We build warehouse equipment and sell it from a catalogue to distribution centres and small factories. They ask for a driverless pallet stacker forklift that a person on foot can also take over and steer.

1. Lift 1,400 kg with its centre 600 mm from the fork face.
2. Handle 1,200 x 800 x 144 mm pallets from the 800 mm end. Each has two openings 227 mm wide, clear from the floor up to 100 mm, either side of a 145 mm middle block. Neighbouring pallets stand 100 mm apart.
3. Set loads down at 2,600 mm. With forks down, pass a 2,800 mm door.
4. At most 1,150 mm wide and 2,400 mm long. Outer turning radius at most 2,000 mm.
5. Travel at 1 m/s laden on the level and climb short 5% ramps with the forks low.
6. Floors are indoor concrete, 5 to 40 °C, with joints and dips of 5 mm. Where it stacks, the floor slopes up to 2%.
7. Share aisles with people under ISO 3691-4. Nothing that a person might hold or stand beside may swing about during automatic travel.
8. Work 6 hours on a charge, driving half the time and making 12 full lifts an hour.
9. Weigh under 1,400 kg with its battery, because customers' goods lifts are limited.
10. One fitter with a floor crane must be able to change the battery without disconnecting anything else.
11. We expect to sell 200 a year. Works cost should stay under 30,000 euros, battery and sensors included.
12. We are steel fabricators with a small machine shop. No single forming tool may cost more than 10,000 euros.

# The design

**What the brief means in forces**

The load weighs 13.7 kN. With the truck at about 1,250 kg, 2,650 kg rolls. At 2% rolling resistance that takes 520 N on the level and 2,650 x 9.81 x 0.07 = 1,820 N on the ramp.

**1. Legs inside the pallet**

A counterbalanced truck needs no legs. With its axle 150 mm behind the fork face and its own centre of mass 600 mm behind the axle, it would need 1,400 x 750 / 600 = 1,750 kg just to balance. That breaks the mass limit. Legs outside the pallet need more than the 100 mm between neighbours. So the legs run under the forks, through the pallet's openings.

The height is then a stack: 23 mm of air, a 55 mm leg, a 2 mm gap and an 8 mm fork blade. The fork top is at 88 mm, 12 mm below the pallet's limit.

The load's centre lies 1,176 mm along a 1,350 mm wheelbase, so 1,220 kg of it rests on the rollers. They are four, 85 mm in diameter, in two rocking bogies. Each leg carries 5.98 kN of this. Where its root has narrowed to 130 mm, 794 mm from the bogie pivot, the payload gives 5,980 x 794 / (130 x 55² / 6) = 72 MPa. The truck's own weight and the root radius raise it; I estimate 137 MPa at the 48 mm radius, to be strain-gauged. The legs are S355 plate.

**2. Forks that fit over the legs**

Each fork is an 8 mm blade on two 20 mm edge bars, open underneath for the leg. At the face the section is 63 mm deep. Half the load at 600 mm gives 4.12 kN m and 115 MPa in the bars' lower edge. A solid forged fork would leave no room for the leg. The bars' heels pass through the 35 mm carriage plate and are welded on both faces.

**3. Reaching 2,600 mm under a 2,800 mm door**

A single-stage mast would have to be taller than its lift plus the roller spacing, over 3,000 mm. I use two stages. The inner mast rises 1,356 mm, and two leaf chains over its pulleys move the carriage twice as far, to 2,800 mm. Setting a pallet down at 2,600 mm takes 2,700 mm under its boards, 32 mm for the sinking of the fork tips and 23 mm for a 2% slope along the forks; 45 mm are left to clear the shelf. The barrels have room for 2,888 mm, but that would only bring the truck nearer to tipping, so a longer neck on each piston ends the stroke.

- Lifting force: 2 x (1,400 + 134) x 9.81 plus 1.5 kN for the inner mast = 31.6 kN. Two 40 mm bores at 145 bar give 36.4 kN.
- A central cylinder would stand where the cable chain and height encoders go, so the cylinders stand outside the uprights.
- Each 32 mm rod stands out 1,542 mm. Its Euler load is 44 kN against 16 kN. A fork near the barrel's top steadies it.
- Carriage rollers are 550 mm apart. The load hangs 686 mm ahead of the chains, so each roller carries 13.73 x 686 / 550 / 2 = 8.6 kN from the payload.

**4. One driven wheel that keeps its grip**

A rigid drive wheel between two casters would unload over a dip. A drive wheel without casters narrows the base when the forks are high. I spring the drive wheel between two fixed-height casters, with 8 mm of travel up and 20 mm down.

Two 50 N/mm springs compressed by 52 mm give 5.2 kN, and the unit's weight adds about 0.7 kN. At a friction of 0.5 the wheel passes 2.95 kN. The ramp needs 1,820 N x 0.115 m = 209 N m. The 1.5 kW motor and 28:1 gearbox give 130 N m rated and 330 N m peak, so ramps must stay short. On the level 60 N m is enough.

Springs would let a raised load lean. A hydraulic lock therefore freezes them above 500 mm of lift. Leg roots, cross bar, belly plate, battery floor and bulkhead form a closed box against twist.

**5. A tiller that stands still**

A tiller linked to the wheel would sweep the aisle in automatic travel. Here it turns only a sensor, and a motor steers. Turning the wheel on the spot takes roughly 0.5 x 5,900 N x 75 mm / 4 = 55 N m; the steering gives 180 N m. The wheel turns 90° each way, so the truck can pivot between its load rollers. A felt ring holds the tiller's swivel and a gas spring holds it upright.

**6. Seeing and stopping**

A safety scanner sits on the front skirt, pressure-sensitive edges run along both sides of the body, and two small lidars beside the mast foot look toward the forks. The navigation lidar stands above the lowered mast, which sets the closed height of 2,490 mm. When the mast rises, it shades part of that lidar's view; stacking by the rest is to be tested.

**7. Battery and wiring**

With half the runs laden, driving averages about 280 W, lifting 325 W and electronics 150 W. Six hours take 4.53 kWh; 80% of a 24 V, 280 Ah battery is 5.38 kWh. Lead-acid costs less than lithium, and its 255 kg low behind the drive helps to keep the casters down.

The control box hangs above the battery on two pivots. Three conduits join it to a junction box. A cable chain over a third pulley feeds the carriage. Hoses run from the power pack to a burst valve on each cylinder.

**Making 200 a year**

- Chassis, mast and carriage: cut plate and rolled channel, welded in jigs. Seats for the suspension are milled after welding, so that the rods line up.
- Hood, corner panels and lid: thermoformed ABS. An injection tool for the hood would break the tooling limit. Walls lean so that they leave the form.
- Tiller arm and yoke: sand-cast aluminium, machined only at joints.
- Tiller head and grips: PA12 powder printing, which needs no tool for their hollow shapes.
- Bought: motors, gearbox, slewing ring, brake, casters, mast rollers, chains, power pack, controllers and sensors.

**Assembly and service**

1. Weld and paint the chassis with its outer mast; fit load rollers and casters.
2. Build the suspension on the bench, draw its springs together with jacking screws, then screw it to its seats. Add the drive.
3. Fit cylinders and chains, then lower in the inner mast with its carriage.
4. Fit power pack, controllers and battery, then the skirt with the tiller arm.
5. Hang the control box; add lidar, guard, covers, bumpers and tiller head.

To change the battery, take off the lid, unplug the battery, remove two screws in the control box and swing it 90° aside, still wired. The battery then lifts straight out. Spring nuts wind up by 15 mm as the tyre wears.

**Check against the brief**

1. 1,400 kg at 600 mm: met for a static load, with 36.4 kN of lift for 31.6 kN and an estimated 137 MPa in legs that yield at 335 MPa; a proof load is still to be tested. Fatigue of the fork heels' welds has to be worked out. I estimate that the fork tips sink 32 mm at full height.
2. Pallet and neighbours: met; forks are 88 mm high under the 100 mm limit and 569 mm across the openings' 599 mm, with 199 mm between them for the 145 mm block.
3. Lift and door: met, 2,800 mm for the 2,755 mm needed and 2,490 mm for the 2,800 mm door.
4. Size with the tiller upright: met, 1,012 mm wide (limit 1,150) and 2,115 mm long (2,400). Turning radius is about 1,740 mm over the scanner (2,000). Lowered, the tiller makes the length about 2,680 mm; whether the limit covers that is to be asked of the buyer.
5. Speed and ramp: met, 1.2 m/s for 1 m/s; the ramp uses 209 N m of the 330 N m peak torque, and its crest 1,350 x 0.05 / 4 = 17 mm of the legs' 23 mm of air. How long the motor can climb before it overheats has to be worked out.
6. Joints and dips: met by the wheel's travel, 8 mm up and 20 mm down for 5 mm, up to 500 mm of lift. Above that the suspension is locked, and the wheel unloads over a dip as any rigid one would: missed. The wheel must follow a 5 mm dip there too, but not by free travel in the lock: 5 mm over the 246 mm to a caster is 2% of lean. How has to be worked out, and grip over a dip is to be tested. Stacking on 2% and work at 5 to 40 °C: to be tested. I estimate sideways tipping at 5.7%, or 4.6% with the load 50 mm off centre, without mast sway; with the forks at 2,888 mm it would be 5.6% and 4.5%. That is less than the 6% sideways tilt that stackers are tested at with the load raised: missed. The casters must move outward, within the 1,150 mm allowed; how far has to be worked out with mast sway.
7. Still tiller: met; only a hand turns it. ISO 3691-4: missed toward the forks, otherwise to be tested. The fork-side lidars are not safety scanners, so that direction needs its own risk assessment. Safety scanners that stop the truck must take their place, and pallets must travel high enough not to hide people from them; the scanners cost more, and room for them beside the mast foot has to be worked out.
8. Six hours: to be tested; the energy sum leaves 0.85 kWh.
9. Mass: estimated at 1,250 kg, to be weighed.
10. Battery change: met; only the battery's own plug is pulled.
11. Cost: not costed; a priced parts list for 200 a year must show under 30,000 euros before release. Lead-acid, formed covers and bought drive units serve it.
12. Tooling: not costed; toolmakers' quotes are needed to hold each tool to 10,000 euros. Thermoforming, sand casting and printing serve it; only the small throttles, belly button and pivot caps are injection moulded.

Two plugs on the interface board are alike. Coding keys, pushed into plugs and sockets at a different pole for each pair before the control box is hung, keep either plug out of the other's place.

The model that follows still lacks these keys and the changes named under points 6 and 7. It can't be released until all of them are in.

design.py (build123d, millimetres) builds the pieces and their assembly, and ends with product, the parts list, where each made piece names the folder of its shop programs. Its other words: bodies: what moves as one, the first standing still; joins: how the copies of a body hold; joints: a tree, each at 0 in the pose drawn; flexible: thin and springy; stops: copies that meet at the end of a range; loops: pins that close a linkage; couples: gears, screws, belts and cables; rolls: how it runs on the floor; springs: their two ends; cables: drawn only; order: each copy with the way it comes from, and how far; show: about six seconds of the product at work; along: threaded on before the wire is fixed; carries: the load of its use; yearly: how many are made in a year; spec: the ratings, loads, sizes and flows of such a product; drives: what moves each axis; tools: tool points with their payload; unit: two parts of one bought reducer or screw. Part 1 of 7:

FILE: design.py
"""Automated tiller pallet stacker, 1,400 kg. It is drawn with x toward the fork tips and z up from the floor, and stands turned by STANDING."""

import math
from bisect import bisect
from functools import cache
from itertools import accumulate

from build123d import *


CUT, KEEP = Mode.SUBTRACT, Mode.INTERSECT
WAY = {"x": (1, 0, 0), "y": (0, 1, 0), "z": (0, 0, 1), "-x": (-1, 0, 0), "-y": (0, -1, 0), "-z": (0, 0, -1)}
CLEAR = {3: 3.4, 4: 4.5, 5: 5.5, 6: 6.6, 8: 9, 10: 11, 12: 13.5, 16: 17.5}  # ISO 273 clearance holes
PITCH = {3: 0.5, 4: 0.7, 5: 0.8, 6: 1, 8: 1.25, 10: 1.5, 12: 1.75, 16: 2}  # ISO 261 coarse threads
SIDES = (-1, 1)
HERE = [Location()]
AT = {}  # where the copies of each piece stand on the truck
STANDING = Rot(0, 0, 90)  # the tiller's end looks toward -y


def world(point):
    """A point or way of the truck, as it stands."""
    return [round(v, 4) + 0.0 for v in (STANDING * Pos(*point)).position]


# ---------------------------------------------------------------- features

def across(axis, at):
    """The sketch plane square to an axis: (y, z) across x, (x, z) across y, (x, y) across z."""
    return {"x": Plane.YZ.offset(at), "y": Plane.XZ.offset(-at), "z": Plane.XY.offset(at)}[axis]


def place(point, way="z", spin=0):
    """A place whose z axis points that way."""
    turn = {"z": (0, 0, 0), "-z": (180, 0, 0), "x": (0, 90, 0), "-x": (0, -90, 0), "y": (-90, 0, 0), "-y": (90, 0, 0)}[way]
    return Pos(*point) * Rot(*turn) * Rot(0, 0, spin)


def polar(radius, count, start=0, centre=(0, 0)):
    turns = [math.radians(start + 360 * k / count) for k in range(count)]
    return [(centre[0] + radius * math.cos(t), centre[1] + radius * math.sin(t)) for t in turns]


def grid(us, vs):
    return [(u, v) for u in us for v in vs]


def both(u):
    return (-u, u)


def mirrored(half):
    """Corners on the positive side of u, followed by their mirror images."""
    return [*half, *((-u, *rest) for u, *rest in reversed(half) if u)]


def frame(u0, u1, v0, v1, r=0):
    return [(u0, v0, r), (u1, v0, r), (u1, v1, r), (u0, v1, r)]


def outline(corners):
    """A face through corners (u, v) or (u, v, radius)."""
    points, turns = [Vector(*c[:2]) for c in corners], []
    for k, p in enumerate(points):
        a, b = (points[k - 1] - p).normalized(), (points[(k + 1) % len(points)] - p).normalized()
        r, half = (*corners[k], 0)[2], math.radians(a.get_angle(b)) / 2
        run = r / math.tan(half)
        turns.append((p + a * run, p + (a + b).normalized() * (r / math.sin(half) - r), p + b * run) if r else (p, p, p))
    edges = []
    for (start, middle, end), following in zip(turns, turns[1:] + turns[:1]):
        if (end - start).length > 1e-6:
            edges.append(Edge.make_three_point_arc(start, middle, end))
        if (following[0] - end).length > 1e-6:
            edges.append(Edge.make_line(end, following[0]))
    return Face(Wire(edges))


def inset(corners, by):
    """The corners moved inward, or outward if negative, with their radii."""
    points = [Vector(*c[:2]) for c in corners]
    hand = math.copysign(1, sum(p.cross(q).Z for p, q in zip(points, points[1:] + points[:1])))
    moved = []
    for k, p in enumerate(points):
        a, b = (p - points[k - 1]).normalized(), (points[(k + 1) % len(points)] - p).normalized()
        q = p + Vector(-a.Y - b.Y, a.X + b.X) * (hand * by / (1 + a.dot(b)))
        r = (*corners[k], 0)[2]
        moved.append((q.X, q.Y, r and max(r - math.copysign(1, a.cross(b).Z * hand) * by, 0.5)))
    return moved


def plate(axis, a, b, corners, mode=Mode.ADD):
    """Extrudes an outline along an axis from a to b."""
    extrude(across(axis, min(a, b)) * outline(corners), abs(b - a), dir=WAY[axis], mode=mode)


def block(x0, x1, y0, y1, z0, z1, r=0, mode=Mode.ADD):
    plate("z", z0, z1, frame(x0, x1, y0, y1, r), mode)


def pins(axis, a, b, d, centres=((0, 0),), mode=Mode.ADD):
    """Extrudes circles along an axis from a to b."""
    discs = [across(axis, min(a, b)) * Pos(*c) * Face(Wire.make_circle(d / 2)) for c in centres]
    extrude(discs, abs(b - a), dir=WAY[axis], mode=mode)


def holes(axis, a, b, d, centres=((0, 0),)):
    pins(axis, a, b, d, centres, CUT)


def turned(section, at=Location(), mode=Mode.ADD):
    """Revolves a section of corners (radius, z) about the z axis of a place."""
    revolve(at * (Plane.XZ * outline(section)), Axis.Z.located(at), mode=mode)


def folded(axis, a, b, line, t, r):
    """Sheet of thickness t on the left of a line of corners, bent with inside radius r."""
    points, near, far = [Vector(*c) for c in line], [], []
    for k, p in enumerate(points):
        u = (p - points[k - 1] if k else points[1] - p).normalized()
        v = (points[k + 1] - p).normalized() if k < len(points) - 1 else u
        q, turn = p + Vector(-u.Y - v.Y, u.X + v.X) * (t / (1 + u.dot(v))), u.cross(v).Z
        radii = (0, 0) if abs(turn) < 1e-9 else (r + t, r) if turn > 0 else (r, r + t)
        near.append((p.X, p.Y, radii[0]))
        far.append((q.X, q.Y, radii[1]))
    plate(axis, a, b, near + far[::-1])


def cushion(axis, rim, top, corners, r, wall=0, draft=2, past=0):
    """A solid from an outline at rim to a flat top with an edge radius; with wall, the room inside it."""
    way, lean = math.copysign(1, top - rim), math.tan(math.radians(draft))
    side = abs(top - rim) - r
    levels = [(-past, wall - past * lean)]
    levels += [(side + (r - wall) * math.sin(t), side * lean + r - (r - wall) * math.cos(t)) for t in (k * math.pi / 12 for k in range(7))]
    wires = [(across(axis, rim + way * high) * outline(inset(corners, by))).outer_wire() for high, by in levels]
    sides = [*Shell.make_loft(wires[:2], ruled=True).faces(), *Shell.make_loft(wires[1:]).faces()]
    return Solid(Shell([Face(wires[0]), *sides, Face(wires[-1])])).fix()


def section(x, y0, y1, z0, z1, n, mid, slope):
    """The outline across X at x: y0 to y1 wide at height mid, z0 to z1 high; n is 2 for an ellipse, 6 for nearly square."""
    y, half, edges = (y0 + y1) / 2, (y1 - y0) / 2, []
    for high in (z1 - mid, z0 - mid):
        lean = min(slope * abs(high), 0.6 * half)
        turns = [k * math.pi / 400 for k in range(401)]
        rise = [abs(math.sin(t)) ** (2 / n) if 0 < k < 400 else 0 for k, t in enumerate(turns)]
        fine = [Vector(x, y + (half - lean * r) * math.copysign(abs(math.cos(t)) ** (2 / n), math.cos(t)), mid + high * r) for t, r in zip(turns, rise)]
        run = [0, *accumulate((b - a).length for a, b in zip(fine, fine[1:]))]
        spots = [(bisect(run, s := run[-1] * k / 16) - 1, s) for k in range(1, 16)]
        points = [fine[0], *(fine[i] + (fine[i + 1] - fine[i]) * ((s - run[i]) / (run[i + 1] - run[i])) for i, s in spots), fine[-1]]
        ways = [Vector(0, -lean, way * high).normalized() * (run[-1] / 16) for way in (1, -1)]
        edges.append(Edge.make_spline(points, ways, parameters=list(range(17)), scale=False))
    return Wire(edges)


def even(rows, count):
    """Rows at even steps, on curves that pass through the given ones and never overshoot them."""
    steps = [math.hypot(b[0] - a[0], max(abs(v - u) for u, v in zip(a[1:4], b[1:4]))) for a, b in zip(rows, rows[1:])]
    rates = [[(v - u) / h for u, v in zip(a, b)] for a, b, h in zip(rows, rows[1:], steps)]
    slopes = [rates[0], *([2 * p * q / (p + q) if p * q > 0 else 0 for p, q in zip(a, b)] for a, b in zip(rates, rates[1:])), rates[-1]]
    out = []
    for i in range(count):
        s, k = i * sum(steps) / (count - 1), 0
        while k < len(steps) - 1 and s > steps[k]:
            s, k = s - steps[k], k + 1
        t, h = s / steps[k], steps[k]
        out.append([(1 + 2 * t) * (1 - t) ** 2 * a + t * (1 - t) ** 2 * h * p + t * t * (3 - 2 * t) * b + t * t * (t - 1) * h * q
                    for a, b, p, q in zip(rows[k], rows[k + 1], slopes[k], slopes[k + 1])])
    return out


def upright(rows, count=20, mid=None, draft=0):
    """A smooth solid, symmetric in y, through rows (z, half width, front x, back x, fullness); widest at x = mid."""
    standing = Plane((0, 0, 0), x_dir=(0, 0, 1), z_dir=(-1, 0, 0))
    return Solid.make_loft([standing * section(z, -w, w, -back, -front, n, -(front + back) / 2 if mid is None else -mid, math.tan(math.radians(draft)))
                            for z, w, front, back, n in even(rows, count)])


def faired(net, steps):
    """Points on the cubic B-spline of a row of control points."""
    net, points = [net[0] * 2 - net[1], *net, net[-1] * 2 - net[-2]], []
    for k in range((len(net) - 3) * steps + 1):
        i = min(k // steps, len(net) - 4)
        t = k / steps - i
        weights = ((1 - t) ** 3, 3 * t ** 3 - 6 * t * t + 4, -3 * t ** 3 + 3 * t * t + 3 * t + 1, t ** 3)
        points.append(sum((p * (w / 6) for p, w in zip(net[i:], weights)), Vector()))
    return points


# ---------------------------------------------------------------- standard parts

def seats(way, at, centres):
    """Places on the face at that coordinate, looking that way."""
    return [place(across(way[-1], at).from_local_coords(c), way) for c in centres]


def thread(d, start, end, male=False, pitch=None):
    return {"male": male, "d": d, "pitch": pitch or PITCH[d], "from": list(start), "to": list(end)}


def tapped(d, axis, a, b, centres):
    return [thread(d, across(axis, a).from_local_coords(c), across(axis, b).from_local_coords(c)) for c in centres]


def hexagon(a, b, flats, mode=Mode.ADD):
    plate("z", a, b, polar(flats / math.sqrt(3), 6), mode)


def shank(d, length):
    return [(d / 2, 0), (d / 2, 0.6 - length), (d / 2 - 0.6, -length), (0, -length)]


WASHER_T = 1.6  # ISO 7089 M6
SUNK_HEAD = 2.24  # ISO 10642: the head across, in diameters
FLATS = {3: 5.5, 4: 7, 5: 8, 6: 10, 8: 13, 10: 16, 12: 18, 16: 24}


@cache
def cap_screw(d, length):
    with BuildPart() as part:
        turned([(0, d), (FLATS[d] / 2 - d / 10, d), (FLATS[d] / 2, 0.9 * d), (FLATS[d] / 2, 0), *shank(d, length)])
        hexagon(0.45 * d, d, 0.8 * d, CUT)
    return part.part


@cache
def button_screw(d, length):
    head = {3: 5.7, 4: 7.6, 5: 9.5, 6: 10.5, 8: 14}[d] / 2
    with BuildPart() as part:
        turned([(0, 0.55 * d), (0.42 * d, 0.55 * d), (0.9 * head, 0.24 * d), (head, 0.08 * d), (head, 0), *shank(d, length)])
        hexagon(0.2 * d, d, 0.6 * d, CUT)
    return part.part


@cache
def sunk_screw(d, length):
    with BuildPart() as part:
        turned([(0, 0), (SUNK_HEAD * d / 2, 0), (d / 2, (1 - SUNK_HEAD) * d / 2), *shank(d, length)[1:]])
        hexagon(-0.4 * d, 0, 0.6 * d, CUT)
    return part.part


@cache
def hex_bolt(d, length):
    with BuildPart() as part:
        turned([(0, 0), *shank(d, length)])
        hexagon(0, {8: 5.3, 10: 6.4, 12: 7.5}[d], FLATS[d])
    return part.part


@cache
def tapping_screw(length):
    with BuildPart() as part:
        turned([(0, 2.4), (1.8, 2.4), (2.75, 1.3), (2.75, 0), (1.45, 0), (1.45, 2.3 - length), (0.3, -length), (0, -length)])
    return part.part


@cache
def set_screw(d, length):
    with BuildPart() as part:
        turned([(0, 0), *shank(d, length)])
        hexagon(-0.5 * d, 0, 0.5 * d, CUT)
    return part.part


@cache
def nut(d, flats, high):
    with BuildPart() as part:
        hexagon(0, high, flats)
        holes("z", 0, high, d)
    return part.part


@cache
def lock_nut(d, flats, high):
    with BuildPart() as part:
        hexagon(0, 0.75 * high, flats)
        turned([(0, 0.75 * high), (0.47 * flats, 0.75 * high), (0.4 * flats, high), (0, high)])
        holes("z", 0, high, d)
    return part.part


CLINCH = {4: (5.4, 7.9, 2), 5: (6.4, 8.7, 2), 6: (8.7, 11, 4)}  # self-clinching nuts: hole, body, height


@cache
def clinch_nut(d):
    hole, body, high = CLINCH[d]
    with BuildPart() as part:
        turned([(d / 2, -0.9), (hole / 2, -0.9), (hole / 2, 0), (body / 2, 0), (body / 2, high), (d / 2, high)])
    return part.part


@cache
def ring(bore, outside, wide):
    with BuildPart() as part:
        pins("z", 0, wide, outside)
        holes("z", 0, wide, bore)
    return part.part


@cache
def circlip(groove, outside, thick):
    with BuildPart() as part:
        pins("z", 0, thick, outside, [(-0.7, 0)])
        pins("z", 0, thick, 5, grid([groove / 2 + 2.2], both(3.4)))
        holes("z", 0, thick, groove)
        holes("z", 0, thick, 2, grid([groove / 2 + 2.2], both(3.4)))
        block(0, outside, -1.2, 1.2, 0, thick, mode=CUT)
    return part.part


@cache
def grommet(hole, wall, bore):
    """In a wall from z = 0 to its thickness."""
    with BuildPart() as part:
        turned([(bore / 2, -2), (hole / 2, -2), (hole / 2 + 0.8, 0), (hole / 2, 0), (hole / 2, wall), (hole / 2 + 2, wall), (hole / 2 + 2, wall + 2), (bore / 2, wall + 2)])
    return part.part


@cache
def dowel(d, length):
    with BuildPart() as part:
        turned([(0, 0), (0.4 * d, 0), (d / 2, d / 10), (d / 2, length - d / 10), (0.4 * d, length), (0, length)])
    return part.part


BONDED = 0.025  # off the diameter of a pin that retaining compound holds
TIGHT = 0.012  # off the radius of a bearing's seat, N7


def inner_ring(bore, outside, wide):
    return ring(bore, bore + 0.32 * (outside - bore), wide)


def outer_ring(bore, outside, wide):
    return ring(bore + 0.32 * (outside - bore) + 0.1, outside, wide)


BACKLASH = 0.15


def gear_face(module, teeth):
    """An involute spur gear, 20 degrees, with a tooth on +x."""
    pitch = module * teeth / 2
    base, root, tip = pitch * math.cos(math.radians(20)), pitch - 1.25 * module, pitch + module
    involute = lambda r: math.sqrt(max(r * r / base / base - 1, 0)) - math.acos(min(base / r, 1))
    half = lambda r: (math.pi * module / 2 - BACKLASH) / (2 * pitch) + involute(pitch) - involute(r)
    at = lambda r, a: Vector(r * math.cos(a), r * math.sin(a))
    low, edges = max(base, root), []
    for k in range(teeth):
        a, step = 2 * math.pi * k / teeth, 2 * math.pi / teeth
        edges += [Edge.make_three_point_arc(*(at(r, a + s * half(r)) for r in (low, (low + tip) / 2 - 0.2, tip))) for s in SIDES]
        edges += [Edge.make_line(at(root, a + s * half(low)), at(low, a + s * half(low))) for s in SIDES if low > root]
        edges += [Edge.make_line(at(tip, a - half(tip)), at(tip, a + half(tip))), Edge.make_line(at(root, a + half(low)), at(root, a + step - half(low)))]
    return Face(Wire(edges))


# ---------------------------------------------------------------- main sizes

HALF, GROUND = 400, 30  # half the body's width; ground clearance
STEER_X, WHEELBASE = 90, 1350
BULK_X, BULK_T, DECK_Z, DECK_HALF = 230, 10, 826, 349  # bulkhead behind the drive compartment
REAR_X, REAR_T = 458, 10  # wall behind the battery
WALL_T, WALL_FRONT, WALL_BACK, WALL_TOP = 6, 90, 482, 808
INSIDE = HALF - WALL_T
LEG_Y, LEG_W, LEG_H, LEG_TOP, LEG_END = 192, 100, 55, 78, 1325  # as deep as the lowered forks allow
LEG_FOOT = LEG_TOP - LEG_H
LEG_BODY, LEG_ROOT, LEG_WELD = 130, (100, 330), (398, 570)  # width under the fork, the sides of its root, and where the mast foot is welded on
BELLY_T, CROSS_X = 12, 448  # belly plate, cross bar, battery floor and bulkhead close a torsion box between the legs
FLOOR_T, DRAIN = 12, (350, 0)
MAST_X, MAST_DEEP, MAST_WIDE, MAST_WALL = 546, 86, 36, 12
MAST_BACK = MAST_X - MAST_DEEP / 2
OUTER_Y, INNER_Y = 326, 285  # backs of the channels
RAM_X, RAM_Y = 500, 356
STROKE, RAISED = 1356, 222  # of the inner mast: no higher than stacking at 2,600 needs
LIFTED = 2 * RAISED
SHELF_Z, SHELF_T, FIN_Y, FIN_T = 180, 12, 354, 8
CASTER_X, CASTER_Y, CASTER_HOLES = 115, 246, grid(both(52), both(40))
ROD_X, ROD_Y, GUIDE_Z, GUIDE_H, GUIDE_EARS, GUIDE_HALF = 195, 140, (245, 560), 40, 43, 53  # suspension
GUIDE_X = BULK_X + 1  # the guide blocks' seats are milled into one plane after welding
GUIDE_SEATS = [frame(y - GUIDE_HALF - 3, y + GUIDE_HALF + 3, z - 3, z + GUIDE_H + 3, 9) for y, z in grid(both(ROD_Y), GUIDE_Z)]
GUIDE_SCREWS = [(s * ROD_Y + e, z + GUIDE_H / 2) for z in GUIDE_Z for s in SIDES for e in both(GUIDE_EARS)]
LOCK_X, LOCK_Z, LOCK_HALF, LOCK_SCREWS = 207, (360, 460), 46, grid(both(35), (374, 446))  # the cylinder that freezes the suspension
LOCK_SEAT = frame(*both(LOCK_HALF + 3), LOCK_Z[0] - 3, LOCK_Z[1] + 3, 9)
PACK_Y, PACK_SCREWS = -280, grid((-335, -225), (455, 500))
COOLER_SCREWS = [(207, 225), (207, 790), (315, 225), (335, 790)]
SWITCHGEAR = {"Main contactor": (-70, 700), "Safety contactor": (15, 700), "Pump contactor": (-160, 700), "Brake relay": (90, 700), "Horn": (155, 700),
              "Steering fuse": (60, 585), "Control fuse": (-60, 585)}
SWITCHGEAR_EARS = 40
PLUG_AT, PLUG_SIZE = (-120, 790), (180, 70, 36)
PLUG_SCREWS = [(PLUG_AT[0] - 40, PLUG_AT[1] + e) for e in both(14)]
LEAD_NOTCH = frame(10, 170, 776, DECK_Z + 40, 15)  # the battery's leads cross the bulkhead here
PANEL_SCREWS, SILL_SCREWS = [(53, 172), (53, 691)], [(11, 92), (420, 92), (495, 86), (522, 86)]
SILL_SUNK, SILL_BOSS = (209, 92), 25  # a black sunk screw
SIDE_PLATE_SCREWS = grid((183, 389), (146, 458, 770))
FOOT_END, FOOT_T, FOOT_SCANNER_X = 625, 20, 578
LEG_ROOT_END, LEG_ROOT_R = 598, 48  # the lowered fork's heels and its sensor lead come down clear of the root
SKIRT_T, SKIRT_FRONT, SKIRT_R, SKIRT_CORNER, SKIRT_WRAP = 8, -168, 1300, 140, 65
SKIRT_FLAT = 10  # between the rolled radii
SKIRT_SWING = math.degrees(math.asin((HALF - SKIRT_CORNER - SKIRT_FLAT) / (SKIRT_R - SKIRT_CORNER)))
CORNER_X, CORNER_Y, _ = Vector(SKIRT_FRONT + SKIRT_R, 0) + Vector(SKIRT_CORNER - SKIRT_R, SKIRT_FLAT).rotate(Axis.Z, -SKIRT_SWING)
CUP_ANGLE, CUP_Z, CUP_D, CUP_DEEP, CUP_FLOOR = 44, 86, 40, 21, 5
LEDGE_SCREWS = [(-100, 212), (-88, 252)]
HOSE_HOLES, LOOM_SLOT, FLOOR_HOLES = [(-368, 470), (368, 688)], frame(337, 385, 200, 247, 7), grid([300], both(368))
PORT_Z, POST_END, POST_T = 352, 536, 10
WAY_Z, SIDE_WAY, WAY_D = (170, 220), (300, 52), (30, 14)  # cable ways beside the battery
REAR_WAYS = [(-345, WAY_Z[0]), *grid([345], WAY_Z)]
WALL_PLUG = (466, 667)
CAP_GAPS = [frame(a, b, WALL_TOP - 3, WALL_TOP + 3, 1.5) for a, b in ((122, 211), (219, 443), (451, 470))]  # the cap stands on the lands between them
CASTER_NOTCH = frame(FIN_Y - 20, FIN_Y + 4, 0, 150, 4)  # the swivelling tyre passes 7 from the steel
JUNCTION_X, JUNCTION_Y, JUNCTION_Z, JUNCTION_SCREWS = (247, 397), (324, 386), (258, 438), [(324, 246), (335, 450)]  # its lid faces the far side plate
WALL_WINDOWS = [frame(JUNCTION_X[0] - 1, JUNCTION_X[1] + 1, 180, JUNCTION_Z[1] + 4, 10), frame(256, 370, 520, 745, 20)]  # behind the side plates


def earred(centre):
    return [(centre[0], centre[1] + s * SWITCHGEAR_EARS) for s in SIDES]


def corner_place(side, radius):
    """On the axis of the skirt's corner bolt, looking outward."""
    way = Vector(-math.cos(math.radians(CUP_ANGLE)), side * math.sin(math.radians(CUP_ANGLE)))
    return Location(Plane(Vector(CORNER_X, side * CORNER_Y, CUP_Z) + way * radius, x_dir=(0, 0, 1), z_dir=way))


def flipped(z):
    """A flat piece that is drawn on the far side: turned over about x at height z for the near side, and as drawn."""
    return [Pos(0, 0, 2 * z) * Rot(180, 0, 0), Location()]


# ---------------------------------------------------------------- welded chassis: all but its sides

def make_bulkhead():
    face = ("x", BULK_X, BULK_X + BULK_T)
    with BuildPart() as part:
        plate(*face, mirrored([(INSIDE, LEG_FOOT), (INSIDE, WALL_TOP), (DECK_HALF, WALL_TOP), (DECK_HALF, DECK_Z)]))
        plate(*face, LEAD_NOTCH, CUT)
        holes(*face, 26, HOSE_HOLES)
        plate(*face, LOOM_SLOT, CUT)
        for seat in (*GUIDE_SEATS, LOCK_SEAT):
            plate("x", BULK_X, GUIDE_X, seat, CUT)
        holes(*face, 10, GUIDE_SCREWS + LOCK_SCREWS)
        holes(*face, 8, PACK_SCREWS)
        holes(*face, 6, COOLER_SCREWS + PLUG_SCREWS)
        holes(*face, 5, [c for centre in SWITCHGEAR.values() for c in earred(centre)] + JUNCTION_SCREWS)
    return part.part


def make_rear_wall():
    face = ("x", REAR_X, REAR_X + REAR_T)
    with BuildPart() as part:
        plate(*face, mirrored([(INSIDE, LEG_TOP), (INSIDE, WALL_TOP), (DECK_HALF, WALL_TOP), (DECK_HALF, DECK_Z)]))
        holes(*face, 30, grid(both(RAM_Y), [PORT_Z]))
        holes(*face, WAY_D[0], REAR_WAYS)
    return part.part


def make_battery_floor():
    with BuildPart() as part:
        block(BULK_X + BULK_T, REAR_X, -INSIDE, INSIDE, LEG_TOP, LEG_TOP + FLOOR_T)
        holes("z", LEG_TOP, LEG_TOP + FLOOR_T, 20, [DRAIN, *FLOOR_HOLES])
        for x, y in grid([SILL_SCREWS[1][0]], both(INSIDE)):  # room for a bumper screw's tip
            block(x - 8, x + 8, y - 5, y + 5, LEG_TOP, LEG_TOP + FLOOR_T, 3, CUT)
    return part.part


def side_wall(side):
    line = [(WALL_FRONT, side * (HALF - 52)), (WALL_FRONT, side * HALF), (WALL_BACK, side * HALF)]
    face = ("y", side * INSIDE, side * HALF)
    with BuildPart() as part:
        folded("z", GROUND, WALL_TOP, line[::-side], WALL_T, 10)
        plate("x", WALL_FRONT, WALL_FRONT + WALL_T, [(side * y, z, r) for y, z, r in CASTER_NOTCH], CUT)
        for window in WALL_WINDOWS + CAP_GAPS:
            plate(*face, window, CUT)
        holes(*face, 6, [*SIDE_PLATE_SCREWS, SILL_SCREWS[1], SILL_SUNK])
        holes(*face, WAY_D[1], [WALL_PLUG, SIDE_WAY])
    return part.part


def make_near_side_wall():
    return side_wall(-1)


def make_far_side_wall():
    return side_wall(1)


def make_side_plate():
    with BuildPart() as part:
        plate("y", -1, 1, frame(168, 404, 133, 783, 10))
        holes("y", -1, 1, CLEAR[6], SIDE_PLATE_SCREWS)
    return part.part


def make_side_fin():
    with BuildPart() as part:
        plate("y", -FIN_T / 2, FIN_T / 2, [(-30, GROUND, 8), (WALL_FRONT, GROUND), (WALL_FRONT, DECK_Z), (64, DECK_Z), (4, 640, 100), (-30, 470, 100)])
        holes("y", -FIN_T, FIN_T, 8.7, PANEL_SCREWS)  # for clinch standoffs M6
        holes("y", -FIN_T, FIN_T, SILL_BOSS + 0.3, SILL_SCREWS[:1])
    return part.part


def make_bumper_boss():
    """Welded through the fin, it passes the corner panel with play: the rail is clamped steel on steel."""
    r, long = SILL_BOSS / 2, HALF - FIN_Y
    with BuildPart() as part:
        turned([(0, 0), (r - 0.5, 0), (r, -0.5), (r, -long), (0, -long)])
        holes("z", -18, 0, 6)
    return part.part


def make_caster_shelf():
    face = ("z", SHELF_Z, SHELF_Z + SHELF_T)
    with BuildPart() as part:
        plate(*face, [(BULK_X, 188), (BULK_X, INSIDE), (112, INSIDE), (112, 342, 6), (84, 342, 6), (84, FIN_Y), (-56, FIN_Y), (-56, 372, 6), (-112, 320, 60),
                      (-136, 188, 10)])
        holes(*face, CLEAR[10], [(CASTER_X + u, CASTER_Y + v) for u, v in CASTER_HOLES])
        holes(*face, 10, LEDGE_SCREWS)
    return part.part


def make_skirt_lug():
    with BuildPart() as part:
        plate("z", -12, 0, [(-20, -18, 10), (SHELF_Z - CUP_Z, -18), (SHELF_Z - CUP_Z, 18), (-20, 18, 10)])
        holes("z", -12, 0, 10)
    return part.part


def make_leg():
    """Its broad root carries the outer upright, and runs out in wide radii beyond the last weld."""
    (inner, outer), start, side, tip = LEG_ROOT, BULK_X + BULK_T, LEG_BODY / 2, LEG_W / 2
    with BuildPart() as part:
        plate("z", LEG_FOOT, LEG_TOP, [(start, inner), (LEG_WELD[1] + 8, inner, 14), (LEG_ROOT_END, LEG_Y - side, LEG_ROOT_R), (1130, LEG_Y - side, 200), (1190, LEG_Y - tip, 150), (LEG_END, LEG_Y - tip),
                                       (LEG_END, LEG_Y + tip), (1190, LEG_Y + tip, 150), (1130, LEG_Y + side, 200), (LEG_ROOT_END, LEG_Y + side, LEG_ROOT_R), (LEG_ROOT_END, outer, 4),
                                       (LEG_WELD[0] - 10, outer, 20), (start, LEG_Y + tip)])
    return part.part


def make_cross_bar():
    with BuildPart() as part:
        block(CROSS_X, LEG_WELD[1], *both(LEG_ROOT[0]), LEG_FOOT, LEG_TOP)
    return part.part


def make_belly_plate():
    with BuildPart() as part:
        block(BULK_X + BULK_T, CROSS_X, *both(LEG_ROOT[0]), LEG_FOOT, LEG_FOOT + BELLY_T)
        holes("z", LEG_FOOT, LEG_FOOT + BELLY_T, 20, [DRAIN])
    return part.part


def make_mast_foot():
    face = ("z", LEG_TOP - FOOT_T, LEG_TOP)
    with BuildPart() as part:
        plate(*face, [*grid(LEG_WELD, LEG_ROOT[1:]), (FOOT_END, 360), (FOOT_END, HALF - 10), (WALL_BACK, HALF - 10), (WALL_BACK, INSIDE), (LEG_WELD[0], INSIDE)])
        holes(*face, CLEAR[12], [(RAM_X, RAM_Y)])
        holes("y", HALF - 28, HALF - 10, 5, [(FOOT_SCANNER_X + e, LEG_TOP - FOOT_T / 2) for e in both(16)])
    return part.part


def make_mast_post():
    with BuildPart() as part:
        plate("y", -POST_T / 2, POST_T / 2, [(WALL_BACK, GROUND), (POST_END, GROUND, 4), (POST_END, 684, 4), (WALL_BACK, 684)])
        holes("y", -POST_T, POST_T, 6, SILL_SCREWS[2:])
    return part.part


def make_loom_grommet():
    with BuildPart() as part:
        plate("x", BULK_X - 2, BULK_X, inset(LOOM_SLOT, -2))
        plate("x", BULK_X, BULK_X + BULK_T, LOOM_SLOT)
        plate("x", BULK_X + BULK_T, BULK_X + BULK_T + 2, inset(LOOM_SLOT, -0.8))
        plate("x", BULK_X - 2, BULK_X + BULK_T + 2, inset(LOOM_SLOT, 2), CUT)
    return part.part


def make_edge_guard():
    with BuildPart() as part:
        for x in (BULK_X - 2, BULK_X + BULK_T):
            plate("x", x, x + 2, inset(LEAD_NOTCH, -10))
        plate("x", BULK_X, BULK_X + BULK_T, LEAD_NOTCH)
        plate("x", BULK_X - 2, BULK_X + BULK_T + 2, inset(LEAD_NOTCH, 3), CUT)
        block(BULK_X - 2, BULK_X + BULK_T + 2, -HALF, HALF, 0, DECK_Z, mode=KEEP)
    return part.part


def make_wall_plug():
    """Its boss lies sunk in the wall's hole."""
    rim = WAY_D[1] / 2 + 0.2
    with BuildPart() as part:
        turned([(0, 0), (rim, 0), (rim, 3), (4.5, 3), (4.5, WALL_T - 0.5, 2), (0, WALL_T - 0.5)])
    return part.part


AT["Loom grommet"] = AT["Edge guard"] = AT["Bulkhead"] = AT["Rear wall"] = AT["Battery floor"] = AT["Cross bar"] = AT["Belly plate"] = AT["Near side wall"] = AT["Far side wall"] = HERE
AT["Side plate"] = [Pos(0, s * (HALF + 1)) for s in SIDES]
AT["Side fin"] = [Pos(0, s * (FIN_Y + FIN_T / 2)) for s in SIDES]
AT["Caster shelf"] = flipped(SHELF_Z + SHELF_T / 2)
AT["Skirt lug"] = [corner_place(s, SKIRT_CORNER - CUP_DEEP) for s in SIDES]
AT["Leg"] = flipped(LEG_TOP - LEG_H / 2)
AT["Mast foot"] = flipped(LEG_TOP - FOOT_T / 2)
AT["Mast post"] = [Pos(0, s * (HALF - POST_T / 2)) for s in SIDES]
AT["Rear grommet"] = seats("x", REAR_X, REAR_WAYS)
AT["Side grommet"] = seats("-y", -INSIDE, [SIDE_WAY]) + seats("y", INSIDE, [SIDE_WAY])
AT["Wall plug"] = seats("-y", -INSIDE, [WALL_PLUG]) + seats("y", INSIDE, [WALL_PLUG])
AT["Hose grommet"] = seats("-x", BULK_X + BULK_T, HOSE_HOLES)
AT["Floor grommet"] = seats("z", LEG_TOP, FLOOR_HOLES)
AT["Side plate screw"] = seats("-y", -HALF - 2, SIDE_PLATE_SCREWS) + seats("y", HALF + 2, SIDE_PLATE_SCREWS)


# ---------------------------------------------------------------- load rollers and casters

AXLE_X, ROLLER_D, ROLLER_W, TANDEM = STEER_X + WHEELBASE, 85, 70, 55
CHEEK_T, BOGIE_T, BOGIE_GAP, PIVOT_Z, BOGIE_TOP = 15, 10, 39.6, 44, 64
BOGIE_STOP_X, BOGIE_STOP_D, BOGIE_STOP_HOLE = -28, 10, 15  # a screw in this hole ends the rocking; it comes out to change the rollers
BOGIE_ROCK = 2 * math.degrees(math.asin((BOGIE_STOP_HOLE - BOGIE_STOP_D) / 4 / -BOGIE_STOP_X))
ROLLER_BEARING = (20, 47, 14)
CASTER_D, CASTER_W, CASTER_TRAIL = 140, 50, 32


def leg_cheek_blank():
    with BuildPart() as part:
        plate("y", -CHEEK_T / 2, CHEEK_T / 2, [(LEG_END - 110, 38, 5), (LEG_END - 60, 20, 20), (AXLE_X + 34, 20, 22), (AXLE_X + 34, 72, 22), (LEG_END - 60, 72, 20), (LEG_END - 110, 64, 5)])
    return part.part


def make_leg_cheek():
    with BuildPart() as part:
        add(leg_cheek_blank())
        holes("y", -CHEEK_T, CHEEK_T, 20, [(AXLE_X, PIVOT_Z)])
        holes("y", -CHEEK_T, CHEEK_T, BOGIE_STOP_D, [(AXLE_X + BOGIE_STOP_X, PIVOT_Z)])
        sink = SUNK_HEAD * BOGIE_STOP_D / 2
        turned([(0, 0), (sink, 0), (0, -sink)], place((AXLE_X + BOGIE_STOP_X, -CHEEK_T / 2, PIVOT_Z), "-y"), CUT)
    return part.part


def make_bogie_plate():
    with BuildPart() as part:
        plate("y", -BOGIE_T / 2, BOGIE_T / 2, frame(-TANDEM - 22, TANDEM + 22, 21, BOGIE_TOP + 2, 20))
        holes("y", -BOGIE_T, BOGIE_T, 20, [(0, PIVOT_Z)])
        holes("y", -BOGIE_T, BOGIE_T, BOGIE_STOP_HOLE, [(BOGIE_STOP_X, PIVOT_Z)])
        holes("y", -BOGIE_T, BOGIE_T, 16, grid(both(TANDEM), [ROLLER_D / 2]))
    return part.part


BOGIE_PIN_HALF = LEG_W / 2 + CHEEK_T


def make_bogie_pin():
    """Tight in the cheek under its head, a running fit from there on."""
    end, seat, runs = BOGIE_PIN_HALF, 10.025, 9.96
    with BuildPart() as part:
        turned([(0, -end - 3), (12.5, -end - 3), (13, -end - 2.5), (13, -end), (seat, -end), (seat, 12 - end), (runs, 13 - end), (runs, end + 0.2), (9.5, end + 0.2), (9.5, end + 1.5),
                (runs, end + 1.5), (runs, end + 3.5), (9, end + 4.5), (0, end + 4.5)])  # groove for DIN 471 20
    return part.part


def make_roller_axle():
    end = BOGIE_GAP + BOGIE_T
    half = [(0, end), (7.5, end), (8.02, end - 1), (8.02, BOGIE_GAP), (9.5, BOGIE_GAP), (10, BOGIE_GAP - 0.5)]
    with BuildPart() as part:
        turned([*half, *((r, -z) for r, z in half[::-1])])
    return part.part


def make_roller_spacer():
    with BuildPart() as part:
        turned(frame(10.1, 13.5, 0, BOGIE_GAP - ROLLER_W / 2 + 1))
    return part.part


def make_load_roller():
    end, seat, bore = ROLLER_W / 2, ROLLER_W / 2 - 1 - ROLLER_BEARING[2], ROLLER_BEARING[1] / 2 - TIGHT
    with BuildPart() as part:
        turned([(bore, end), (ROLLER_D / 2, end, 3), (ROLLER_D / 2, -end, 3), (bore, -end), (bore, -seat), (20, -seat), (20, seat), (bore, seat)])
    return part.part


def make_caster_plate():
    with BuildPart() as part:
        block(-67, 67, -55, 55, SHELF_Z - 12, SHELF_Z, 12)
        holes("z", SHELF_Z - 12, SHELF_Z, 10, CASTER_HOLES)
        turned([(0, 168), (20, 168), (20, 152), (28, 152), (28, 147), (0, 147)])
    return part.part


def make_caster_fork():
    with BuildPart() as part:
        for s in SIDES:
            plate("y", s * 28, s * 35, [(-34, 160), (40, 160), (CASTER_TRAIL + 20, 52, 16), (CASTER_TRAIL - 18, 52, 16)])
        pins("z", 152.1, 167.9, 92)
        holes("z", 140, 170, 40.1)
        holes("z", 140, 152.1, 60)
        pins("y", -40, 40, 20, [(CASTER_TRAIL, CASTER_D / 2)])
    return part.part


def make_caster_wheel():
    half = [(10.05, 27.8), (20, 27.8), (22, 14), (50, 14), (54, CASTER_W / 2), (CASTER_D / 2, CASTER_W / 2, 5)]
    with BuildPart() as part:
        turned([*half, *((r, -z, *rest) for r, z, *rest in half[::-1])])
    return part.part


ROLLERS = [(AXLE_X + e, s * LEG_Y, ROLLER_D / 2) for s in SIDES for e in both(TANDEM)]
AT["Leg cheek"] = [Pos(0, s * LEG_Y + e) for s in SIDES for e in both((LEG_W + CHEEK_T) / 2)]
AT["Bogie plate"] = [Pos(AXLE_X, s * LEG_Y + e) for s in SIDES for e in both(BOGIE_GAP + BOGIE_T / 2)]
AT["Bogie pin"] = [place((AXLE_X, s * LEG_Y, PIVOT_Z), "y") for s in SIDES]
AT["Roller axle"] = AT["Load roller"] = [place(p, "y") for p in ROLLERS]
AT["Roller spacer"] = [place(p, way) * Pos(0, 0, ROLLER_W / 2 - 1) for p in ROLLERS for way in ("-y", "y")]
AT["Roller bearing inner"] = AT["Roller bearing outer"] = [at * Pos(0, 0, -ROLLER_BEARING[2]) for at in AT["Roller spacer"]]
AT["Bogie circlip"] = [at * Pos(0, 0, BOGIE_PIN_HALF + 0.25) for at in AT["Bogie pin"]]
AT["Bogie stop"] = [place((AXLE_X + BOGIE_STOP_X, s * LEG_Y - BOGIE_PIN_HALF, PIVOT_Z), "-y") for s in SIDES]
AT["Caster plate"] = AT["Caster fork"] = [Pos(CASTER_X, s * CASTER_Y) for s in SIDES]
AT["Caster wheel"] = [place((CASTER_X + CASTER_TRAIL, s * CASTER_Y, CASTER_D / 2), "y") for s in SIDES]
AT["Caster screw"] = seats("z", SHELF_Z + SHELF_T, [(CASTER_X + u, s * CASTER_Y + v) for s in SIDES for u, v in CASTER_HOLES])


# ---------------------------------------------------------------- skirt, bumpers and safety scanners

TILLER_X, TILLER_Z, PLATEAU_Z, PLATEAU_T = -92, 352, 301, 10
SKIRT_TOP, HUMP = 241, (84, 182)
TAB_Y, TAB_Z, SCANNER_CABLE = 137, (128, 190), (0, 160)
TAB_ANGLE = math.degrees(math.asin(TAB_Y / SKIRT_R))
SWIVEL_PILOT, SWIVEL_SCREWS = 96, polar(56, 4, 45, (TILLER_X, 0))
SWIVEL = 75  # each way, so that the lowered tiller clears the hood; at the stop the wheel stands at 90
STOP_X, STOP_Y, _ = Vector(57, 14.5).rotate(Axis.Z, SWIVEL)
SWIVEL_STOPS = [(TILLER_X + STOP_X, s * STOP_Y) for s in SIDES]  # screw heads
DECK_RIB_Y, DECK_RIB_T, DECK_RIB_DEEP = 74, 8, 90
DECK_GEAR_GAP = 5  # round the ring gear's teeth, which rise beside the deck with the suspension
COWL_SCREWS = [(TILLER_X + 46, s * 48) for s in SIDES]


def skirt_point(angle, under, corner=False):
    """A point of the skirt's plan, where its normal stands at that angle to -x, so far under its face."""
    side, a = math.copysign(1, angle), math.radians(angle)
    x, y, r = (CORNER_X, side * CORNER_Y, SKIRT_CORNER) if corner else (SKIRT_FRONT + SKIRT_R, 0, SKIRT_R)
    return x - (r - under) * math.cos(a), y + (r - under) * math.sin(a)


def tab_place(side, z, out=0):
    a = math.radians(side * TAB_ANGLE)
    return Location(Plane((*skirt_point(side * TAB_ANGLE, -out), z), x_dir=(0, 0, 1), z_dir=(-math.cos(a), math.sin(a), 0)))


def skirt_rolled():
    """The skirt as it leaves the rolls."""
    with BuildPart() as part:
        with BuildSketch(Plane.XY.offset(GROUND)):
            with BuildLine():
                for under in (0, SKIRT_T):
                    ThreePointArc(*(skirt_point(a, under) for a in (-SKIRT_SWING, 0, SKIRT_SWING)))
                    for s in SIDES:
                        Line(skirt_point(s * SKIRT_SWING, under), skirt_point(s * SKIRT_SWING, under, True))
                        ThreePointArc(*(skirt_point(s * a, under, True) for a in (SKIRT_SWING, CUP_ANGLE, SKIRT_WRAP)))
                for end in both(SKIRT_WRAP):
                    Line(skirt_point(end, 0, True), skirt_point(end, SKIRT_T, True))
            make_face()
        extrude(amount=PLATEAU_Z - GROUND)
        for s in SIDES:
            shoulder = outline([(s * HUMP[0], PLATEAU_Z + 0.01), (s * HUMP[1], SKIRT_TOP, 70), (s * 470, SKIRT_TOP), (s * 470, 320), (s * HUMP[0], 320)])
            loft([across("x", x) * scale(shoulder, (1 - (x - SKIRT_FRONT) / SKIRT_R, 1, 1), about=(0, 0, 0), mode=Mode.PRIVATE) for x in (-200, 0)], ruled=True, mode=CUT)  # square to the sheet
    return part.part


def make_skirt():
    with BuildPart() as part:
        add(skirt_rolled())  # its top edge is square, as the laser leaves it
        for s in SIDES:
            turned(frame(0, CUP_D / 2 + 0.1, -25, 5), corner_place(s, SKIRT_CORNER), CUT)
            for z in TAB_Z:
                turned(frame(0, 4, -12, 2), tab_place(s, z), CUT)
        holes("x", -200, -140, 16, [SCANNER_CABLE])
    return part.part


def make_skirt_cup():
    with BuildPart() as part:
        turned([(CLEAR[10] / 2, 0), (CUP_D / 2, 0), (CUP_D / 2, CUP_DEEP - 2.5), (17, CUP_DEEP - 2.5), (17, CUP_FLOOR), (CLEAR[10] / 2, CUP_FLOOR)])
    return part.part


def make_skirt_ledge():
    face = ("z", SHELF_Z + SHELF_T, SHELF_Z + SHELF_T + 8)
    with BuildPart() as part:
        plate(*face, [skirt_point(8.6, SKIRT_T), (-78, 192, 10), (-66, 274, 10), skirt_point(12.3, SKIRT_T)])
        holes(*face, CLEAR[10], LEDGE_SCREWS)
    return part.part


def make_tiller_deck():
    face = ("z", PLATEAU_Z - PLATEAU_T, PLATEAU_Z)
    with BuildPart() as part:
        block(-170, -13, -HUMP[0], HUMP[0], *face[1:], 40)
        block(-170, -100, -HUMP[0], HUMP[0], *face[1:])
        pins(*face, 2 * (SKIRT_R - SKIRT_T), [(SKIRT_FRONT + SKIRT_R, 0)], KEEP)
        holes(*face, MODULE * (RING_TEETH + 2) + 2 * DECK_GEAR_GAP, [(STEER_X, 0)])
        holes(*face, SWIVEL_PILOT + 0.4, [(TILLER_X, 0)])
        holes(*face, 8, SWIVEL_SCREWS + SWIVEL_STOPS)
        holes(*face, 4, COWL_SCREWS)
    return part.part


def make_deck_rib():
    """Carries the weight of one who leans on the tiller into the skirt."""
    root, under = skirt_point(math.degrees(math.asin((DECK_RIB_Y + DECK_RIB_T / 2) / (SKIRT_R - SKIRT_T))), SKIRT_T)[0], PLATEAU_Z - PLATEAU_T
    with BuildPart() as part:
        plate("y", -DECK_RIB_T / 2, DECK_RIB_T / 2, [(root, under), (root, under - DECK_RIB_DEEP), (root + 20, under - DECK_RIB_DEEP, 10), (-36, under - 12, 5), (-36, under)])
    return part.part


SILL_T, SILL_Z, SILL_OUT, SILL_FRONT = 5, 70, 494, -34
EDGE_SCREWS = [(x, 462) for x in (10, 230, 450)]

def sill_blank(side):
    line = [(side * HALF, 106), (side * HALF, SILL_Z), (side * SILL_OUT, SILL_Z)]
    with BuildPart() as part:
        folded("x", SILL_FRONT, 536, line[::side], SILL_T, SILL_T)
        plate("z", SILL_Z, SILL_Z + SILL_T, [(x, side * y) for x, y in [(536, 425), (492, SILL_OUT), (536, SILL_OUT)]], CUT)
        plate("z", SILL_Z, SILL_Z + SILL_T, [(x, side * y) for x, y in [(SILL_FRONT, 430), (-22, SILL_OUT), (SILL_FRONT, SILL_OUT)]], CUT)
        plate("y", side * HALF, side * (HALF + SILL_T), frame(456, 536, 97, 106), CUT)
    return part.part


def sill(side):
    sink = SUNK_HEAD * 6 / 2
    with BuildPart() as part:
        add(sill_blank(side))
        holes("y", side * HALF, side * (HALF + SILL_T), CLEAR[6], [*SILL_SCREWS, SILL_SUNK])
        turned([(0, 0), (sink, 0), (0, -sink)], *seats("y" if side > 0 else "-y", side * (HALF + SILL_T), [SILL_SUNK]), CUT)
        holes("z", SILL_Z, SILL_Z + SILL_T, 5, [(x, side * y) for x, y in EDGE_SCREWS])
    return part.part


def make_near_bumper_rail():
    return sill(-1)


def make_far_bumper_rail():
    return sill(1)


def make_safety_edge():
    with BuildPart() as part:
        plate("x", -256, 256, [(-16, 38), (44, 38, 14), (44, SILL_Z, 10), (-16, SILL_Z)])
        plate("z", 30, 80, [(-256, -16), (256, -16), (256, 44, 14), (-256, 44, 14)], KEEP)
        holes("z", 30, SILL_Z, CLEAR[5], [(x - 230, 0) for x, y in EDGE_SCREWS])
        holes("z", 30, SILL_Z - 5, 11, [(x - 230, 0) for x, y in EDGE_SCREWS])
    return part.part


HAT_X, HAT_HALF, HAT_T, HAT_Z = -186, 120, 3, (110, 206)
GUARD_X, GUARD_HALF, GUARD_T, GUARD_R = -299, 55, 2, 38
BACK_X = HAT_X - HAT_T
HAT_SCREWS, SHROUD_SCREWS, SCANNER_SCREWS = grid(both(100), (126, 190)), grid(both(69), (134, 194)), grid(both(30), [185])
SHROUD_Z, BASKET_Z = (120, 206), (60, 86)


def make_scanner_bracket():
    root, slope = skirt_point(TAB_ANGLE, -HAT_T), math.tan(math.radians(TAB_ANGLE))
    half = [(HAT_X, HAT_HALF), *((root[0] + (y - root[1]) * slope, y) for y in (HAT_HALF, 153))]
    with BuildPart() as part:
        folded("z", *HAT_Z, half[::-1] + [(x, -y) for x, y in half], HAT_T, 3)
        holes("x", HAT_X, HAT_X + HAT_T, CLINCH[6][0], HAT_SCREWS)
        plate("x", HAT_X, HAT_X + HAT_T, frame(-80, 80, 122, 200, 6), CUT)
        plate("y", -160, 160, frame(HAT_X + 14, -140, TAB_Z[0] + 15, TAB_Z[1] - 15, 2), CUT)  # leaves two tabs a side
        for s, z in grid(SIDES, TAB_Z):
            turned(frame(0, CLEAR[8] / 2, -1, 5), tab_place(s, z), CUT)
    return part.part


def make_scanner_back():
    face = ("x", BACK_X, HAT_X)
    with BuildPart() as part:
        plate(*face, mirrored([(GUARD_HALF + 4, BASKET_Z[0] - 2, 3), (GUARD_HALF + 4, HAT_Z[0], 5), (113, HAT_Z[0], 5), (113, HAT_Z[1], 5)]))
        holes(*face, CLEAR[6], HAT_SCREWS)
        holes(*face, CLINCH[5][0], SHROUD_SCREWS)
        holes(*face, CLEAR[5], SCANNER_SCREWS)
        holes(*face, 16, [SCANNER_CABLE])
    return part.part


GUARD_PLAN = [(BACK_X, GUARD_HALF), (GUARD_X, GUARD_HALF), (GUARD_X, -GUARD_HALF), (BACK_X, -GUARD_HALF)]


def guard_corners(by):
    return [(x + by * (x == GUARD_X), y - math.copysign(by, y), (GUARD_R - by) * (x == GUARD_X)) for x, y in GUARD_PLAN]


def make_scanner_shroud():
    ear = [(BACK_X - GUARD_T, GUARD_HALF, 2), (BACK_X - GUARD_T, 78), (BACK_X, 78), (BACK_X, GUARD_HALF - GUARD_T, 2 + GUARD_T)]
    half = [guard_corners(0)[1], *ear, guard_corners(GUARD_T)[1]]
    with BuildPart() as part:
        plate("z", *SHROUD_Z, half + [(x, -y, *r) for x, y, *r in half[::-1]])
        plate("x", GUARD_X, GUARD_X + GUARD_T, mirrored([(8, SHROUD_Z[0]), (8, 137, 1), (16, 137, 1), (16, 170, 1)]), CUT)  # window for the scanner's display
        holes("x", BACK_X - GUARD_T, BACK_X, CLEAR[5], SHROUD_SCREWS)
    return part.part


def make_scanner_basket():
    with BuildPart() as part:
        plate("z", *BASKET_Z, guard_corners(0) + guard_corners(GUARD_T)[::-1])
    return part.part


def make_scanner_lid():
    with BuildPart() as part:
        plate("z", 0, GUARD_T, guard_corners(0))
    return part.part


def make_safety_scanner():
    with BuildPart() as part:
        plate("z", 118, 198, [(BACK_X, 51), (-294, 51, 36), (-294, -51, 36), (BACK_X, -51)])
        holes("x", BACK_X - 10, BACK_X, 5, SCANNER_SCREWS)
    return part.part


def make_scanner_window():
    with BuildPart() as part:
        turned([(0, 118), (37, 118), (47, 86), (47, 78, 3), (0, 78)], Pos(-246, 0))
    return part.part


CAGE_Y, CAGE_TURN, CAGE_HALF, CAGE_T, CAGE_Z = 52, -45, 32, 2, (32, 80)  # mirror images: both look outward and toward the fork tips
SHOE_T, SHOE_SCREWS = 4, grid(both(16), [LEG_TOP - FOOT_T / 2])
FOOT_SCANNER_HALF, FOOT_SCANNER_BACK, FOOT_SCANNER_Z, CAP_D, CAP_Z = 28, 34, (CAGE_Z[0] + CAGE_T, 80, 116), 60, (112, 130)
FOOT_SCANNER_SCREWS, VISOR_SCREWS, CHAIN_EYE = grid(both(20), [0]), grid(both(14), [66]), (-16, 72)


def make_foot_scanner_shoe():
    """Hangs on the side of the mast foot, y outward."""
    sole = CAGE_Z[0] - SHOE_T
    with BuildPart() as part:
        folded("x", -25, 25, [(0, LEG_TOP), (0, sole), (CAGE_Y + 24, sole)], SHOE_T, SHOE_T)
        plate("z", sole, LEG_TOP, mirrored([(25, 0), (25, CAGE_Y + 24, 14)]), KEEP)
        holes("y", 0, SHOE_T, CLEAR[5], SHOE_SCREWS)
        holes("z", sole, CAGE_Z[0], CLEAR[3], polar(FOOT_SCANNER_SCREWS[1][0], 4, CAGE_TURN, (0, CAGE_Y)))  # a pair for each side
    return part.part


def make_foot_scanner_cage():
    """A tray with three walls, open toward -y."""
    (low, high), inner = CAGE_Z, CAGE_HALF - 2 * CAGE_T
    with BuildPart() as part:
        folded("y", -FOOT_SCANNER_HALF, inner, [(-CAGE_HALF, high), (-CAGE_HALF, low), (CAGE_HALF, low), (CAGE_HALF, high)], CAGE_T, CAGE_T)
        folded("x", -inner, inner, [(0, low), (CAGE_HALF, low), (CAGE_HALF, high)], CAGE_T, CAGE_T)
        plate("y", inner, CAGE_HALF, frame(-16, 16, 46, 73, 3), CUT)
        plate("x", -CAGE_HALF, CAGE_HALF, frame(-8, 20, 46, 73, 3), CUT)
        holes("z", low, low + CAGE_T, CLEAR[3], FOOT_SCANNER_SCREWS)
        holes("x", inner, CAGE_HALF, 4.2, [CHAIN_EYE])  # for a clinch standoff M3
    return part.part


def make_foot_scanner_visor():
    back, top = -FOOT_SCANNER_BACK - CAGE_T, CAP_Z[1] + CAGE_T
    with BuildPart() as part:
        folded("x", -20, 20, [(0, top), (back, top), (back, 56)], CAGE_T, CAGE_T)
        pins("z", CAP_Z[1], top, CAP_D)
        holes("y", back, back + CAGE_T, CLEAR[3], VISOR_SCREWS)
    return part.part


def make_foot_scanner_cap():
    with BuildPart() as part:
        turned(frame(CAP_D / 2 - CAGE_T, CAP_D / 2, *CAP_Z))
    return part.part


def make_foot_scanner():
    low, high, _ = FOOT_SCANNER_Z
    with BuildPart() as part:
        block(-FOOT_SCANNER_HALF, FOOT_SCANNER_HALF, -FOOT_SCANNER_BACK, FOOT_SCANNER_HALF, low, high, 4)
        holes("z", low, low + 8, 3, FOOT_SCANNER_SCREWS)
        holes("y", -FOOT_SCANNER_BACK, 8 - FOOT_SCANNER_BACK, 3, VISOR_SCREWS)
    return part.part


def make_foot_scanner_window():
    _, low, high = FOOT_SCANNER_Z
    with BuildPart() as part:
        turned([(0, low), (25, low), (20, high), (0, high)])
    return part.part


def make_earthing_chain():
    """Five links hang from its eye and the sixth trails on the floor."""
    floor = -CHAIN_EYE[1]
    links = [("yx"[k % 2], frame(-4.5, 4.5, -13.1 - 14 * k, 4.5 - 14 * k, 4.4)) for k in range(5)] + [("x", frame(-2.6, 15, floor, floor + 9, 4.4))]
    with BuildPart() as part:
        for axis, link in links:
            extrude(across(axis, -1) * (outline(link) - outline(inset(link, 2))), 2, dir=WAY[axis])
    return part.part


AT["Skirt"] = AT["Tiller deck"] = AT["Near bumper rail"] = AT["Far bumper rail"] = HERE
AT["Scanner bracket"] = AT["Scanner back"] = AT["Scanner shroud"] = AT["Scanner basket"] = AT["Safety scanner"] = AT["Scanner window"] = HERE
AT["Scanner lid"] = [Pos(0, 0, BASKET_Z[0] - GUARD_T), Pos(0, 0, SHROUD_Z[1])]
AT["Skirt cup"] = AT["Skirt lug"]
AT["Deck rib"] = [Pos(0, s * DECK_RIB_Y) for s in SIDES]
AT["Skirt ledge"] = flipped(SHELF_Z + SHELF_T + 4)
AT["Safety edge"] = [Pos(230, s * EDGE_SCREWS[0][1]) * Rot(0, 0, 90 - 90 * s) for s in SIDES]
AT["Foot scanner shoe"] = [Pos(FOOT_SCANNER_X, s * (HALF - 10)) * Rot(0, 0, 90 - 90 * s) for s in SIDES]
for name in ("Foot scanner cage", "Foot scanner visor", "Foot scanner cap", "Foot scanner", "Foot scanner window"):
    AT[name] = [at * Pos(0, CAGE_Y) * Rot(0, 0, s * CAGE_TURN) for s, at in zip(SIDES, AT["Foot scanner shoe"])]
AT["Earthing chain"] = [AT["Foot scanner cage"][0] * Pos(CAGE_HALF + 5.5, *CHAIN_EYE) * Rot(0, 0, -90)]
AT["Chain standoff"] = [AT["Foot scanner cage"][0] * seat for seat in seats("x", CAGE_HALF - CAGE_T, [CHAIN_EYE])]
AT["Chain washer"] = [AT["Chain standoff"][0] * Pos(0, 0, 6)]
AT["Chain screw"] = [AT["Chain washer"][0] * Pos(0, 0, 2.5)]
AT["Skirt grommet"] = seats("-x", SKIRT_FRONT + SKIRT_T, [SCANNER_CABLE])
AT["Skirt bolt"] = [corner_place(s, SKIRT_CORNER - CUP_DEEP + CUP_FLOOR) for s in SIDES]
AT["Ledge screw"] = seats("z", SHELF_Z + SHELF_T + 8, [(x, s * y) for s in SIDES for x, y in LEDGE_SCREWS])
AT["Bumper screw"] = seats("-y", -HALF - SILL_T, SILL_SCREWS[1:]) + seats("y", HALF + SILL_T, SILL_SCREWS[1:])
AT["Bumper front screw"] = seats("-y", -HALF - SILL_T, SILL_SCREWS[:1]) + seats("y", HALF + SILL_T, SILL_SCREWS[:1])
